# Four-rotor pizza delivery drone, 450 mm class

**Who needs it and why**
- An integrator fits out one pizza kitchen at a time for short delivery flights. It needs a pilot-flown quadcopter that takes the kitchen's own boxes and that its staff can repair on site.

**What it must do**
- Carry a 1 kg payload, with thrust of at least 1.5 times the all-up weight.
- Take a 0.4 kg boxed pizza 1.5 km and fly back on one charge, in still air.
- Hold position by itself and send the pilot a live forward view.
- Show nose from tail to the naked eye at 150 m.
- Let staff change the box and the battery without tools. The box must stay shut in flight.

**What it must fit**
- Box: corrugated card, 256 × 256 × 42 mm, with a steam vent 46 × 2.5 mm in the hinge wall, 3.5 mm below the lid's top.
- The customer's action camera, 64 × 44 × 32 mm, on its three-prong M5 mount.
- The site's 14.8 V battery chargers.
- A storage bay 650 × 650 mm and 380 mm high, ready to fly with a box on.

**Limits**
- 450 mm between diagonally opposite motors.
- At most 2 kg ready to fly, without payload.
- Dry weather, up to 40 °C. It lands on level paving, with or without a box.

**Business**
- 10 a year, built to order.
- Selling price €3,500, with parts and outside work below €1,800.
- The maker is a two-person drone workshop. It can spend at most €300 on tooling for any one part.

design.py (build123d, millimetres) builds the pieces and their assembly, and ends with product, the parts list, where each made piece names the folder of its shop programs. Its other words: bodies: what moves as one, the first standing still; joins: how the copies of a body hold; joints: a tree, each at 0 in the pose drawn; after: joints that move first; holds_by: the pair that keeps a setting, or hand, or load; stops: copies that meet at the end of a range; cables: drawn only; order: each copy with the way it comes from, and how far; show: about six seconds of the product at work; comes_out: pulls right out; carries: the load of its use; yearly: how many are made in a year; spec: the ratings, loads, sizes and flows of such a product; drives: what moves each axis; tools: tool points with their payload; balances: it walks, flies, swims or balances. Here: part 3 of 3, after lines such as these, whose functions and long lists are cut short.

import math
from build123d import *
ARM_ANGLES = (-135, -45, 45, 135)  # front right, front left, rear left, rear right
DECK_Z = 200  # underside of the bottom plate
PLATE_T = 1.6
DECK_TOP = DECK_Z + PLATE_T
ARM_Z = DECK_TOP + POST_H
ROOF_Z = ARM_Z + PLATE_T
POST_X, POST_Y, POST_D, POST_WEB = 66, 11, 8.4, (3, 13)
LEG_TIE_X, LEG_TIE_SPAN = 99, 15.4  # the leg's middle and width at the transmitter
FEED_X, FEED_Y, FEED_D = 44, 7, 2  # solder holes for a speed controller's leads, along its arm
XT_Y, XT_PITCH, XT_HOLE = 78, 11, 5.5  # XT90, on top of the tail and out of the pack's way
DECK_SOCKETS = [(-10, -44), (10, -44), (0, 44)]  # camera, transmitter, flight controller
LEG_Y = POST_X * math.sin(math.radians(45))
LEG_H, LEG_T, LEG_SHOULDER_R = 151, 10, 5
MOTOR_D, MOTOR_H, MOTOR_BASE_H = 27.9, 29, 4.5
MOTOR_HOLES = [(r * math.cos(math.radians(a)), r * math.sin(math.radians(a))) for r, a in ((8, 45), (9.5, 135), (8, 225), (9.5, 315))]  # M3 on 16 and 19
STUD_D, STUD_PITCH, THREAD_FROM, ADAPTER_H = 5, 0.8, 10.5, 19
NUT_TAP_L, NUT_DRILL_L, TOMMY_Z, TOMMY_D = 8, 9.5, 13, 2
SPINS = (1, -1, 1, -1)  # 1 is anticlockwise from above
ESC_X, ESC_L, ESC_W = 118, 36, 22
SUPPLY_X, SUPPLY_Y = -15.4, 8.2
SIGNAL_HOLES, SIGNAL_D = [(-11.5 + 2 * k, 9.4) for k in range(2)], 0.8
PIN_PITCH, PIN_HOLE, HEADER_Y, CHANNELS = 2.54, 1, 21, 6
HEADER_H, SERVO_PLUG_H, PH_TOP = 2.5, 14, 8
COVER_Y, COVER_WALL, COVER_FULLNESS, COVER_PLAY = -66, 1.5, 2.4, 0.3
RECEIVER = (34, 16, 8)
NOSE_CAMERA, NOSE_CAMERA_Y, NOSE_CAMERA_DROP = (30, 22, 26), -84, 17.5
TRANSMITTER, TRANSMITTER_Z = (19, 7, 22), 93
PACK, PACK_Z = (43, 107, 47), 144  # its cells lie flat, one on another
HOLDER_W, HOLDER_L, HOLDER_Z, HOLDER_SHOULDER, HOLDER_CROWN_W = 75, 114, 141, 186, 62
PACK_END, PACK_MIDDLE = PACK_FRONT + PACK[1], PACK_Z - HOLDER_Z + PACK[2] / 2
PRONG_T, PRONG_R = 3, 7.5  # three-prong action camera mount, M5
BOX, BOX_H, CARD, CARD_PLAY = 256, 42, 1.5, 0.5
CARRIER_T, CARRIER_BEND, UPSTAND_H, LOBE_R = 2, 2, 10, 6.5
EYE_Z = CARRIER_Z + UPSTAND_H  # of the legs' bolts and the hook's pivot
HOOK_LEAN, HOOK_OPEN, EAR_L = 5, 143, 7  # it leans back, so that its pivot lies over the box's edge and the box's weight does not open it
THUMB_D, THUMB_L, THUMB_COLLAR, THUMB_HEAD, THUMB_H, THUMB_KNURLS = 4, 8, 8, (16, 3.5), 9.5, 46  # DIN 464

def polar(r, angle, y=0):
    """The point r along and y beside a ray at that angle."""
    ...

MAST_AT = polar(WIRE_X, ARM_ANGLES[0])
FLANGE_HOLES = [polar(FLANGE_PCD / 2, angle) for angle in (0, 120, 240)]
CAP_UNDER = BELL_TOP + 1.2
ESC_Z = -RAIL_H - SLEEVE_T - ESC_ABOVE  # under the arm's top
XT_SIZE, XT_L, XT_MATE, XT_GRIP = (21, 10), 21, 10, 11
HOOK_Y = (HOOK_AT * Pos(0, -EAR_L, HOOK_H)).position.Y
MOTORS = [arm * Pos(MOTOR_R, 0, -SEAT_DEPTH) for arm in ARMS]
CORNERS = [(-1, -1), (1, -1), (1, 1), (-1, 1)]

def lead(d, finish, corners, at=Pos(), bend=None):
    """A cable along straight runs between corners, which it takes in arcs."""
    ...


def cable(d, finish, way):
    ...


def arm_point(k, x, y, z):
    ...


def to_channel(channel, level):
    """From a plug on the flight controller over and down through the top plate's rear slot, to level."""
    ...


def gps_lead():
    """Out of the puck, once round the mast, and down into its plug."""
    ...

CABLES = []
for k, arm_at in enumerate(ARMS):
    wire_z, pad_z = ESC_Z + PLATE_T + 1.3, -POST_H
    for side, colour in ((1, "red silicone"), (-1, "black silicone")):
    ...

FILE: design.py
for k, channel, level, by in ((0, 1, -18, [(-14, 0)]), (1, 4, -18, [(14, 0)]), (2, 5, -15, [(16, 24)]), (3, 0, -15, [(-16, 24)])):
    pad_x, pad_y = SIGNAL_HOLES[-1]
    CABLES.append(lead(1.3, "white plastic", to_channel(channel, ARM_Z + level) + [(*p, ARM_Z + level) for p in by]
                       + [arm_point(k, *p) for p in ((FEED_X + 2, 0, -16), (POST_X + 6, 0, -16), (POST_X + 18, 5, ESC_Z + 5.6), (ESC_X + SUPPLY_X, 6, ESC_Z + 5.6), (ESC_X + pad_x, pad_y, ESC_Z + PLATE_T + 0.6))]))
PLUG_TOP, XT_TOP, LEG_FACE = DECK_TOP + PH_TOP, DECK_TOP + XT_L + XT_GRIP, -LEG_Y - LEG_T / 2
CABLES += [
    lead(1.3, "#d9822b plastic", to_channel(2, DECK_TOP + 18) + [(0, 0, DECK_TOP + 4), (0, COVER_Y + RECEIVER[1] / 2, DECK_TOP + 4)]),
    lead(1.3, "red plastic", to_channel(3, ARM_Z - 8) + [(*DECK_SOCKETS[2], PLUG_TOP + 6), (*DECK_SOCKETS[2], PLUG_TOP)]),
    lead(1.5, "black plastic", [(-6, NOSE_CAMERA_Y + NOSE_CAMERA[1] / 2, DECK_Z - 10), (-6, -65, DECK_Z - 10), (-34, -66, DECK_Z - 8), (-33, COVER_Y - 4, DECK_TOP + 9), (-26, -44, PLUG_TOP + 8),
                                (*DECK_SOCKETS[0], PLUG_TOP + 8), (*DECK_SOCKETS[0], PLUG_TOP)]),
    lead(1.5, "black plastic", [(LEG_TIE_X - 8, LEG_FACE - 3, TRANSMITTER_Z + TRANSMITTER[2] / 2), (LEG_TIE_X - 9, LEG_FACE - 1.5, 135), (84, LEG_FACE - 1.5, DECK_TOP + 5), (76, -42, 212), (60, -26, 214), (30, -20, PLUG_TOP + 9),
                                (*DECK_SOCKETS[1], PLUG_TOP + 9), (*DECK_SOCKETS[1], PLUG_TOP)]),
    lead(1.2, "dark grey plastic", [(RECEIVER[0] / 2, COVER_Y, DECK_TOP + 2.5), (59, COVER_Y, DECK_TOP + 2.5), (53, COVER_Y + 4, HOLDER_Z + 2)]),  # aerial
    lead(1.6, "white plastic", [(-RECEIVER[0] / 2, COVER_Y, DECK_TOP + 2.5), (-92, COVER_Y, DECK_TOP + 2.5), (-60, COVER_Y, 176), (-HOLDER_W / 2 - 2, COVER_Y + 6, 168)], bend=6.5),  # aerial
    *[lead(3.8, colour, [(side * XT_PITCH / 2, XT_Y, XT_TOP), (side * XT_PITCH / 2, XT_Y, XT_TOP + 14), (side * XT_PITCH / 2, XT_Y + 28, XT_TOP + 14), (side * 15, XT_Y + 28, PACK_Z + 38),
                         (side * 15, PACK_END, PACK_Z + 38)]) for side, colour in ((1, "red silicone"), (-1, "black silicone"))],
]
GPS_WAY, GPS_PLUG = gps_lead()
CABLES.append(cable(2.4, "black rubber", GPS_WAY + [(Vector(MAST_AT[0] + 7, MAST_AT[1] - 16, ROOF_Z + 15), Vector(1, -0.2, 0).normalized()),
                                                    (GPS_PLUG + Vector(-5, -12, 13), Vector(5, 12, 0).normalized()), (GPS_PLUG, Vector(0, 0, -1))]))


# ---------------------------------------------------------------- product

def copies(name, count, first=1):
    return [f"{name}-{k}" for k in range(first, first + count)]


def share(name, each, k):
    """The copies of a piece that belong to arm k."""
    return copies(name, each, k * each + 1)


def put(names, way=None, travel=30, **more):
    return {"put": [names] if isinstance(names, str) else names, **({"from": list(way), "travel": travel} if way else {}), **more}


def made(folder, material, finish, **more):
    return {"folder": folder, "material": material, "finish": finish, **more}


def bought(name, material, finish, grams, **more):
    return {"bought": name, "material": material, "finish": finish, "grams": grams, **more}


def thread(male, d, pitch, start, end):
    return {"male": male, "d": d, "pitch": pitch, "from": list(start), "to": list(end)}


STUD_THREAD = thread(True, STUD_D, STUD_PITCH, (0, 0, THREAD_FROM), (0, 0, ADAPTER_H))
NUT_THREAD = thread(False, STUD_D, STUD_PITCH, (0, 0, 0), (0, 0, NUT_TAP_L))
MOTOR = "brushless outrunner motor 2216, 900 KV, 14.8 V, 21 A, shaft 3.17"
NOSE_CAM = "FPV camera 7 to 24 V, 1 W"
ACTION_CAM = "action camera with screen and cell, in its housing"
TIE = "cable tie 2.5 x 160, nylon, 80 N"
ABOVE, BELOW, FRONT, REAR, LEFT, RIGHT = (0, 0, 1), (0, 0, -1), (0, -1, 0), (0, 1, 0), (1, 0, 0), (-1, 0, 0)
ARM_NAMES = copies("Arm white", 2) + copies("Arm red", 2)
BALL_NAMES = copies("Ball white", 2) + copies("Ball black", 2)
PROP_NAMES = ["Propeller ccw-1", "Propeller cw-1", "Propeller ccw-2", "Propeller cw-2"]
ADAPTER_NAMES, SPINNER_NAMES = ([f"{name}{hand}-{n}" for n in (1, 2) for hand in ("", " left")] for name in ("Prop adapter", "Spinner nut"))
HOLDER_INSERTS, TRAY_INSERTS = copies("Insert", 4, 25), copies("Insert", 4, 29)
UNLOAD = BOX + 30
STATOR_PARTS = ("Motor base", "Motor stator", "Motor windings")
ROTOR_PARTS = ("Motor shaft", "Motor bell", "Motor magnets", "Motor cap", "Motor washer", "Motor circlip")

JOINS, ARM_STEPS = [], []
for k, (arm_name, ball_name, angle) in enumerate(zip(ARM_NAMES, BALL_NAMES, ARM_ANGLES)):
    n, outward = k + 1, (*polar(1, angle), 0)
    top_inserts, post_inserts = share("Insert", 4, k), copies("Insert", 2, 17 + 2 * k)
    ties = [f"Inner ESC tie-{n}", f"Outer ESC tie-{n}"]
    soldered = share("Low side MOSFET", 3, k) + share("High side MOSFET", 3, k) + [f"ESC capacitor-{n}"]
    JOINS += [[name, arm_name, "press"] for name in top_inserts + post_inserts] + [[name, f"ESC board-{n}", "solder"] for name in soldered]
    JOINS += [[f"Thermal pad-{n}", f"ESC board-{n}", "glue"], [f"Heat spreader-{n}", f"Thermal pad-{n}", "glue"], [f"ESC sleeve-{n}", f"ESC board-{n}", "crimp"],
              [f"Lead tie-{n}", arm_name, "tie"], [ball_name, arm_name, "snap"]]
    JOINS += [[tie, other, "tie"] for tie in ties for other in (arm_name, f"ESC sleeve-{n}")]
    ARM_STEPS += [
        {"group": f"speed controller {n}", "steps": [
            put(f"ESC board-{n}"), put(share("Low side MOSFET", 3, k), ABOVE), put(share("High side MOSFET", 3, k), BELOW), put(f"ESC capacitor-{n}", ABOVE),
            put(f"Thermal pad-{n}", BELOW), put(f"Heat spreader-{n}", BELOW), put(f"ESC sleeve-{n}", outward, 60)]},
        {"group": f"arm {n}", "steps": [
            put(arm_name), put(top_inserts, ABOVE), put(post_inserts, BELOW),
            put([f"{part}-{n}" for part in STATOR_PARTS + ROTOR_PARTS] + share("Motor bearing", 2, k), ABOVE), put(share("Motor screw", 4, k), BELOW),
            put(f"@speed controller {n}", BELOW), put(ties, in_place="tied"), put(share("Bullet plug", 3, k), BELOW),
            put(f"Lead tie-{n}", in_place="tied"), put(ball_name, BELOW, 40)]}]

product = {
    "name": "Pizza delivery quadcopter",
    "yearly": 10,  # built to order
    "pieces": {
        "Bottom plate": made("bottom_plate", "FR4", "black plastic"),
        "Top plate": made("top_plate", "FR4", "black plastic"),
        "Arm white": made("arm", "PA12", "#f0ecdc plastic"),
        "Arm red": made("arm", "PA12", "#a81c26 plastic"),
        "Leg": made("leg", "PA12", "black plastic"),
        "Ball white": made("ball", "PA12", "#f2e8d2 plastic"),
        "Ball black": made("ball", "PA12", "#1c1e20 plastic"),
        "Prop adapter": made("prop_adapter", "aluminium 7075-T6", "aluminium", threads=[STUD_THREAD]),
        "Spinner nut": made("spinner_nut", "aluminium 6061-T6", "aluminium", threads=[NUT_THREAD]),
        # Left-hand threads, so that a clockwise propeller's drag tightens its nut
        "Prop adapter left": made("prop_adapter_left", "aluminium 7075-T6", "aluminium", threads=[{**STUD_THREAD, "left": True}]),
        "Spinner nut left": made("spinner_nut_left", "aluminium 6061-T6", "aluminium", threads=[{**NUT_THREAD, "left": True}]),
        "ESC board": made("esc_board", "FR4", "green plastic"),
        "Heat spreader": made("heat_spreader", "aluminium 5052-H32", "aluminium"),
        "Controller tray": made("controller_tray", "PA12", "#2a1c20 plastic"),
        "Controller lid": made("controller_lid", "PA12", "#4a1c24 plastic"),
        "Controller board": made("controller_board", "FR4", "green plastic"),
        "Mast foot": made("mast_foot", "aluminium 6061-T6", "aluminium"),
        "Mast": made("mast", "aluminium 6061-T6", "#3a4046 anodised"),
        "Mast cap": made("mast_cap", "aluminium 6061-T6", "aluminium"),
        "GPS base": made("gps_base", "PA12", "black plastic"),
        "GPS lid": made("gps_lid", "PA12", "white plastic"),
        "GPS board": made("gps_board", "FR4", "green plastic"),
        "Nose cover": made("nose_cover", "PA12", "#c8404f plastic"),
        "Camera bracket": made("camera_bracket", "aluminium 5052-H32", "aluminium"),
        "Battery holder": made("battery_holder", "PA12", "#e08a3c plastic"),
        "Camera tray": made("camera_tray", "aluminium 5052-H32", "black anodised"),
        "Box carrier": made("box_carrier", "aluminium 5052-H32", "black anodised"),
        "Box hook": made("box_hook", "aluminium 5052-H32", "black anodised"),
        "Box clip": made("box_clip", "stainless spring steel 301", "blackened steel"),
        "Propeller ccw": bought("propeller 10 x 4.5, two blades, anticlockwise, 5 mm bore", "glass-filled nylon", "#b5203a plastic", 12),
        "Propeller cw": bought("propeller 10 x 4.5, two blades, clockwise, 5 mm bore", "glass-filled nylon", "#b5203a plastic", 12),
        "Motor base": bought(MOTOR, "aluminium", "black anodised", 7.2, threads=[thread(False, 3, 0.5, (x, y, 0), (x, y, MOTOR_BASE_H)) for x, y in MOTOR_HOLES]),
        "Motor stator": bought(MOTOR, "electrical steel", "steel", 17.8),
        "Motor windings": bought(MOTOR, "copper", "copper", 10.6),
        "Motor bearing": bought(MOTOR, "bearing steel", "steel", 0.8),
        "Motor shaft": bought(MOTOR, "hardened steel", "steel", 2),
        "Motor bell": bought(MOTOR, "steel", "#1e2a28 paint", 11.9),
        "Motor magnets": bought(MOTOR, "neodymium", "nickel", 10.4),
        "Motor cap": bought(MOTOR, "aluminium", "aluminium", 3.4, threads=[thread(False, 2, 0.4, (x, y, MOTOR_H), (x, y, CAP_UNDER)) for x, y in FLANGE_HOLES]),
        "Motor washer": bought(MOTOR, "brass", "brass", 0.03),
        "Motor circlip": bought(MOTOR, "spring steel", "blackened steel", 0.1),
        "Low side MOSFET": bought("N-channel MOSFET Si7336ADP, 30 V 30 A, PowerPAK SO-8", "epoxy", "black plastic", 0.1),
        "High side MOSFET": bought("N-channel MOSFET Si7336ADP, 30 V 30 A, PowerPAK SO-8", "epoxy", "black plastic", 0.1),
        "ESC capacitor": bought("electrolytic capacitor 470 uF 25 V, 10 x 12.5", "aluminium", "black plastic", 1.8),
        "Thermal pad": bought("self-adhesive thermal pad 27 x 19 x 1.5", "silicone", "grey rubber", 1.4),
        "ESC sleeve": bought("heat-shrink sleeve 25, polyolefin", "polyolefin", "#e6cd55 plastic", 1.6, flexible=True),
        "Bullet plug": bought("bullet plug pair 3.5 mm, 30 A, sleeved", "brass", "black plastic", 1.1),
        "Inner ESC tie": bought(TIE, "pa66", "natural white nylon", 0.35, flexible=True),
        "Outer ESC tie": bought(TIE, "pa66", "natural white nylon", 0.35, flexible=True),
        "Lead tie": bought(TIE, "pa66", "natural white nylon", 0.3, flexible=True),
        "Leg tie": bought("cable tie 2.5 x 100, nylon, 80 N", "pa66", "natural white nylon", 0.3, flexible=True),
        "Controller tape": bought("double-sided foam tape 24 x 40 x 2", "foam", "grey plastic", 0.5),
        "Puck tape": bought("double-sided foam tape, disc 20 x 1", "foam", "grey plastic", 0.2),
        "Servo header": bought("pin header 3x6, 2.54 mm pitch, straight", "brass in PBT", "black plastic", 1.2),
        "Servo plug": bought("servo plug, 3 poles, 2.54 mm pitch, keyed", "PBT", "black plastic", 0.4),
        "GPS socket": bought("JST PH socket B6B-PH-K", "pa66", "white plastic", 0.4),
        "GPS plug": bought("JST PH plug PHR-6", "pa66", "white plastic", 0.3),
        "Deck socket": bought("JST PH socket B3B-PH-K", "pa66", "white plastic", 0.2),
        "Deck plug": bought("JST PH plug PHR-3", "pa66", "white plastic", 0.2),
        "Patch antenna": bought("ceramic GPS patch antenna 25 x 25 x 4", "ceramic", "#c9b89a plastic", 9),
        "Receiver": bought("radio receiver 2.4 GHz, 8 channels on one PPM lead, 5 V 0.3 W, 2 km", "ABS", "black plastic", 6),
        "Nose camera": bought(NOSE_CAM, "aluminium", "aluminium", 22, threads=[thread(False, 2, 0.4, (side * NOSE_CAMERA[0] / 2, 0, 0), (side * (NOSE_CAMERA[0] / 2 - 5), 0, 0)) for side in (1, -1)]),
        "Nose face": bought(NOSE_CAM, "ABS", "#46555f plastic", 0.8),
        "Nose lens": bought(NOSE_CAM, "glass", "chrome", 0.12),
        "Video transmitter": bought("video transmitter 5.8 GHz, 7 to 24 V, 2 W, with whip aerial", "aluminium", "#2c343c paint", 9),
        "Battery": bought("lithium polymer pack 4S, 14.8 V, 5200 mAh, 25 C, 130 A, with balance lead", "lithium polymer", "#d9742a plastic", 440),
        "Battery pad": bought("self-adhesive foam pad 25 x 25 x 12, open-cell polyurethane, 6 kPa", "foam", "grey plastic", 0.3),
        "End strap": bought("hook-and-loop strap 16 x 250", "webbing", "black fabric", 2.8, flexible=True),
        "Box strap": bought("hook-and-loop strap 16 x 700, hooks on one face and loops on the other", "webbing", "black fabric", 7.8, flexible=True),
        "Battery socket": bought("XT90 male connector for boards, 90 A", "pa66", "yellow plastic", 7),
        "Battery plug": bought("XT90 female connector, 90 A", "pa66", "yellow plastic", 7),
        "Camera mount": bought("action camera mount, flat, three prongs, with captive M5 nut", "PC", "black plastic", 12, threads=[thread(False, 5, 0.8, (-2.5 * PRONG_T, 0, 0), (-2.5 * PRONG_T - 6, 0, 0))]),
        "Action camera": bought(ACTION_CAM, "PC", "#b9c0bd plastic", 112),
        "Action screen": bought(ACTION_CAM, "glass", "#263646 plastic", 3),
        "Action lens": bought(ACTION_CAM, "glass", "#10141c plastic", 2),
        "Thumb screw": bought("action camera thumb screw M5 x 20", "steel in PC", "black plastic", 8, threads=[thread(True, 5, 0.8, (0, 0, -10), (0, 0, -20))]),
        "Pizza box": bought("pizza box, 10 inch, corrugated board, with a steam vent", "card", "#ddd6ae paint", 80, prop=True),
        "Hook screw": bought("knurled thumb screw M4 x 8, with collar, head 16 x 9.5", "aluminium 6061-T6", "black anodised", 2.9, threads=[thread(True, THUMB_D, 0.7, (0, 0, 0), (0, 0, -THUMB_L))]),
        # Screws in inserts, motors, mast foot and nose camera are set with medium threadlocker, which is not listed
        "Insert": {"bought": "INSERT M2.5x4"},
        "Top screw": {"bought": "ISO4762 M2.5x6", "finish": "blackened steel"},
        "Holder screw": {"bought": "ISO4762 M2.5x6", "finish": "blackened steel"},
        "Tray screw": {"bought": "ISO4762 M2.5x6", "finish": "blackened steel"},
        "Leg screw": {"bought": "ISO4762 M2.5x8", "finish": "blackened steel"},
        "Leg nut": {"bought": "ISO10511 M2.5"},
        "Motor screw": {"bought": "ISO4762 M3x8"},
        "Flange screw": {"bought": "ISO4762 M2x6"},
        "Mast screw": {"bought": "ISO4762 M3x6"},
        "Mast dowel": {"bought": "ISO2338 2x4"},
        "Mast set screw": {"bought": "ISO4026 M2x2"},
        "Camera screw": {"bought": "ISO4762 M2x5"},
        "Case screw": {"bought": "TAPPING 2.2x8"},
        "Mount stud": {"bought": "STUD M3x12"},
        "Mount nut": {"bought": "ISO10511 M3"},
        "Carrier bolt": {"bought": "ISO4762 M3x20"},
        "Carrier nut": {"bought": "ISO10511 M3"},
        "Rubber foot": {"bought": "FOOT 10x3"},
        "Hook nut": {"bought": "CLINCH M4"},
        "Hook washer": {"bought": "DIN137 M4"},
        "Clip stud": {"bought": "STUD M3x8"},
        "Clip nut": {"bought": "ISO10511 M3"},
    },
    "bodies": {"frame": ["Bottom plate-1"], "hook": ["Box hook-1"], "box": ["Pizza box-1"],
               **{f"rotor {k + 1}": [f"{part}-{k + 1}" for part in ROTOR_PARTS] + share("Flange screw", 3, k) + [ADAPTER_NAMES[k], PROP_NAMES[k], SPINNER_NAMES[k]] for k in range(4)}},

    "joins": JOINS + [
        ["Controller tape-1", "Top plate-1", "glue"], ["Controller tray-1", "Controller tape-1", "glue"],
        ["Servo header-1", "Controller board-1", "solder"], ["GPS socket-1", "Controller board-1", "solder"], ["GPS plug-1", "GPS socket-1", "press"],
        *[[name, "Servo header-1", "press"] for name in copies("Servo plug", CHANNELS)],
        *[[name, "Bottom plate-1", "solder"] for name in copies("Deck socket", 3) + ["Battery socket-1"]],
        *[[f"Deck plug-{n}", f"Deck socket-{n}", "press"] for n in (1, 2, 3)], ["Battery plug-1", "Battery socket-1", "press"],
        ["Mast dowel-1", "Mast foot-1", "press"], ["Mast-1", "Mast foot-1", "glue"], ["Mast cap-1", "Mast-1", "glue"], ["Puck tape-1", "Mast cap-1", "glue"], ["GPS base-1", "Puck tape-1", "glue"],
        ["Patch antenna-1", "GPS board-1", "solder"], ["Receiver-1", "Bottom plate-1", "glue"],
        ["Leg tie-1", "Leg-2", "tie"], ["Leg tie-1", "Video transmitter-1", "tie"],
        *[[name, "Battery holder-1", "press"] for name in HOLDER_INSERTS + TRAY_INSERTS],
        *[[name, "Bottom plate-1", "glue"] for name in copies("Battery pad", 2)],
        *[["End strap-1", other, "tie"] for other in ("Bottom plate-1", "Camera tray-1")], ["Box strap-1", "Box carrier-1", "tie"],
        ["Action screen-1", "Action camera-1", "glue"], ["Action lens-1", "Action camera-1", "glue"],
        ["Action camera-1", "Camera mount-1", "clamp"],
        *[[name, "Box carrier-1", "glue"] for name in copies("Rubber foot", 4)],
        *[[name, "Box carrier-1", "press"] for name in copies("Clip stud", 2) + copies("Hook nut", 2)], *[[name, "Camera tray-1", "press"] for name in copies("Mount stud", 2)]],
    "joints": [{"name": f"rotor {k + 1}", "type": "hinge", "on": "frame", "moves": f"rotor {k + 1}", "at": list(at.position), "axis": [0, 0, spin]} for k, (at, spin) in enumerate(zip(MOTORS, SPINS))] + [
        # Finger tight, the thumb screws hold the hook with 1.4 N m, or 25 N at its toes; the wave washers keep them from shaking loose
        {"name": "hook", "type": "hinge", "on": "frame", "moves": "hook", "at": [0, HOOK_Y, EYE_Z], "axis": [1, 0, 0], "range": [0, HOOK_OPEN], "holds_by": ["Hook washer-1", "Box hook-1"]},
        {"name": "unload", "type": "slide", "on": "frame", "moves": "box", "at": [0, 0, CARRIER_T], "axis": list(REAR), "range": [0, UNLOAD], "comes_out": True, "after": {"hook": HOOK_OPEN}}],
    "stops": [{"joint": "hook", "at": HOOK_OPEN, "between": ["Box hook-1", "Box carrier-1"]}],
    # Direct drive: 900 KV gives 0.0106 N m an ampere, so 0.16 N m at 16 A and 0.21 at 20 A. The propeller gives 7.8 N for 0.12 N m at 7,600 rpm, and 13.5 N at 10,000 rpm,
    # which a half-used pack still reaches (0.125 ohm a motor, 14 milliohms in the pack) and to which the controller limits a full one. Less a tenth for the box in the downwash,
    # four lift 49 N: 1.75 times the 2.85 kg at the rated load, which hovers on 12 A a motor, and 2.3 times the weight with a 0.3 kg pizza
    "drives": [{"joint": f"rotor {n}", "by": [f"Motor stator-{n}", f"Motor magnets-{n}"], "rated": 0.16, "peak": 0.21, "speed": 60000} for n in (1, 2, 3, 4)],
    "tools": [{"on": "Box carrier-1", "at": [0, 0, CARRIER_T + BOX_H / 2], "payload_kg": 1}],
    "balances": True,
    "cables": CABLES,
    # Leads are soldered or plugged as their pieces go in, and the battery plug comes on the pack's leads
    "order": ARM_STEPS + [
        {"group": "mast", "steps": [put("Mast foot-1"), put("Mast dowel-1", BELOW), put("Mast-1", ABOVE), put("Mast cap-1", ABOVE), put(copies("Mast set screw", 2), LEFT, 10)]},
        {"group": "roof", "steps": [put("Top plate-1"), put("@mast", ABOVE), put("Mast screw-1", BELOW)]},
        {"group": "flight controller", "steps": [
            put("Controller board-1"), put(["Servo header-1", "GPS socket-1"], ABOVE), put("Controller tray-1", BELOW), put("Controller lid-1", ABOVE), put(copies("Case screw", 4), BELOW)]},
        {"group": "puck", "steps": [put("GPS board-1"), put("Patch antenna-1", ABOVE), put("GPS base-1", BELOW), put("GPS lid-1", ABOVE), put(copies("Case screw", 2, 5), BELOW)]},
        {"group": "tray", "steps": [put("Camera tray-1"), put(copies("Mount stud", 2), ABOVE)]},
        {"group": "holder", "steps": [put("Battery holder-1"), put(HOLDER_INSERTS, ABOVE), put(TRAY_INSERTS, BELOW), put("@tray", BELOW), put(copies("Tray screw", 4), BELOW)]},
        {"group": "carrier", "steps": [
            put("Box carrier-1"), put("Hook nut-1", LEFT, 10), put("Hook nut-2", RIGHT, 10), put(copies("Clip stud", 2), BELOW), put(copies("Rubber foot", 4), BELOW),
            put("Box clip-1", ABOVE), put(copies("Clip nut", 2), ABOVE)]},
        put("Bottom plate-1"), put(copies("Deck socket", 3) + ["Battery socket-1"], ABOVE),
        put(copies("Leg", 4), BELOW), put(copies("Leg nut", 8), ABOVE), put([name for k in range(4) for name in share("Leg screw", 4, k)[2:]], BELOW),
        *[put(f"@arm {n}", ABOVE, 60) for n in (1, 2, 3, 4)], put([name for k in range(4) for name in share("Leg screw", 4, k)[:2]], BELOW),
        put("Receiver-1", ABOVE), put("Nose cover-1", ABOVE, 40), put("Camera bracket-1", BELOW), put(copies("Case screw", 2, 7), BELOW),
        put(["Nose camera-1", "Nose face-1", "Nose lens-1"], BELOW), put("Camera screw-1", LEFT, 10), put("Camera screw-2", RIGHT, 10),
        put("Video transmitter-1", FRONT), put("Leg tie-1", in_place="tied"), put(copies("Deck plug", 3), ABOVE),
        put(copies("Battery pad", 2), BELOW), put("@holder", BELOW, 60), put(copies("Holder screw", 4), ABOVE),
        put("@roof", ABOVE), *[put(name, ABOVE) for name in copies("Top screw", 4)], put(copies("Top screw", 12, 5), ABOVE), put("Controller tape-1", ABOVE), put("@flight controller", ABOVE),
        *[put(name, ABOVE) for name in copies("Servo plug", CHANNELS)],
        put("Puck tape-1", ABOVE), put("@puck", ABOVE), put("GPS plug-1", ABOVE),
        put("Camera mount-1", BELOW), put(copies("Mount nut", 2), BELOW),
        put(["Action camera-1", "Action screen-1", "Action lens-1"], BELOW), put("Thumb screw-1", LEFT, 25),
        put("@carrier", BELOW), *[step for n, (x, _) in enumerate(CORNERS, 1) for step in (put(f"Carrier bolt-{n}", (x, 0, 0), 25), put(f"Carrier nut-{n}", (-x, 0, 0), 10))],
        put(ADAPTER_NAMES, ABOVE), put(copies("Flange screw", 12), ABOVE), put(PROP_NAMES, ABOVE), put(SPINNER_NAMES, ABOVE),
        put("Battery-1", REAR, 130), put("End strap-1", in_place="threaded"),
        put("Pizza box-1", REAR, UNLOAD), put("Box hook-1", REAR), *[put(f"{name}-{n}", way, 15) for n, way in ((1, RIGHT), (2, LEFT)) for name in ("Hook washer", "Hook screw")],
        put("Box strap-1", in_place="tied"), put("Battery plug-1", ABOVE, 15)],  # the plug comes last, so that no rotor can start while hands are at the box; disarm first, since the plug lies between the rear rotors
    "show": [{"move": {f"rotor {n + 1}": 360 * turns for n, turns in enumerate(stage)}, "seconds": seconds, "steady": True}
             for stage, seconds in (((1, 1, 1, 1), 0.8), ((5, 5, 5, 5), 1.2), ((7, 7, 9, 9), 1), ((11, 9, 13, 11), 1), ((12, 10, 14, 12), 0.8))]
            + [{"move": {"hook": HOOK_OPEN}, "seconds": 0.6}, {"move": {"unload": UNLOAD}, "seconds": 1.2}],
    "carries": [{"on": ["Box clip-1", "Box hook-1"], "newtons": 10}],
    "spec": {"grams": 1810,
             "size": [None, None, 333], "volts": 14.8},
}
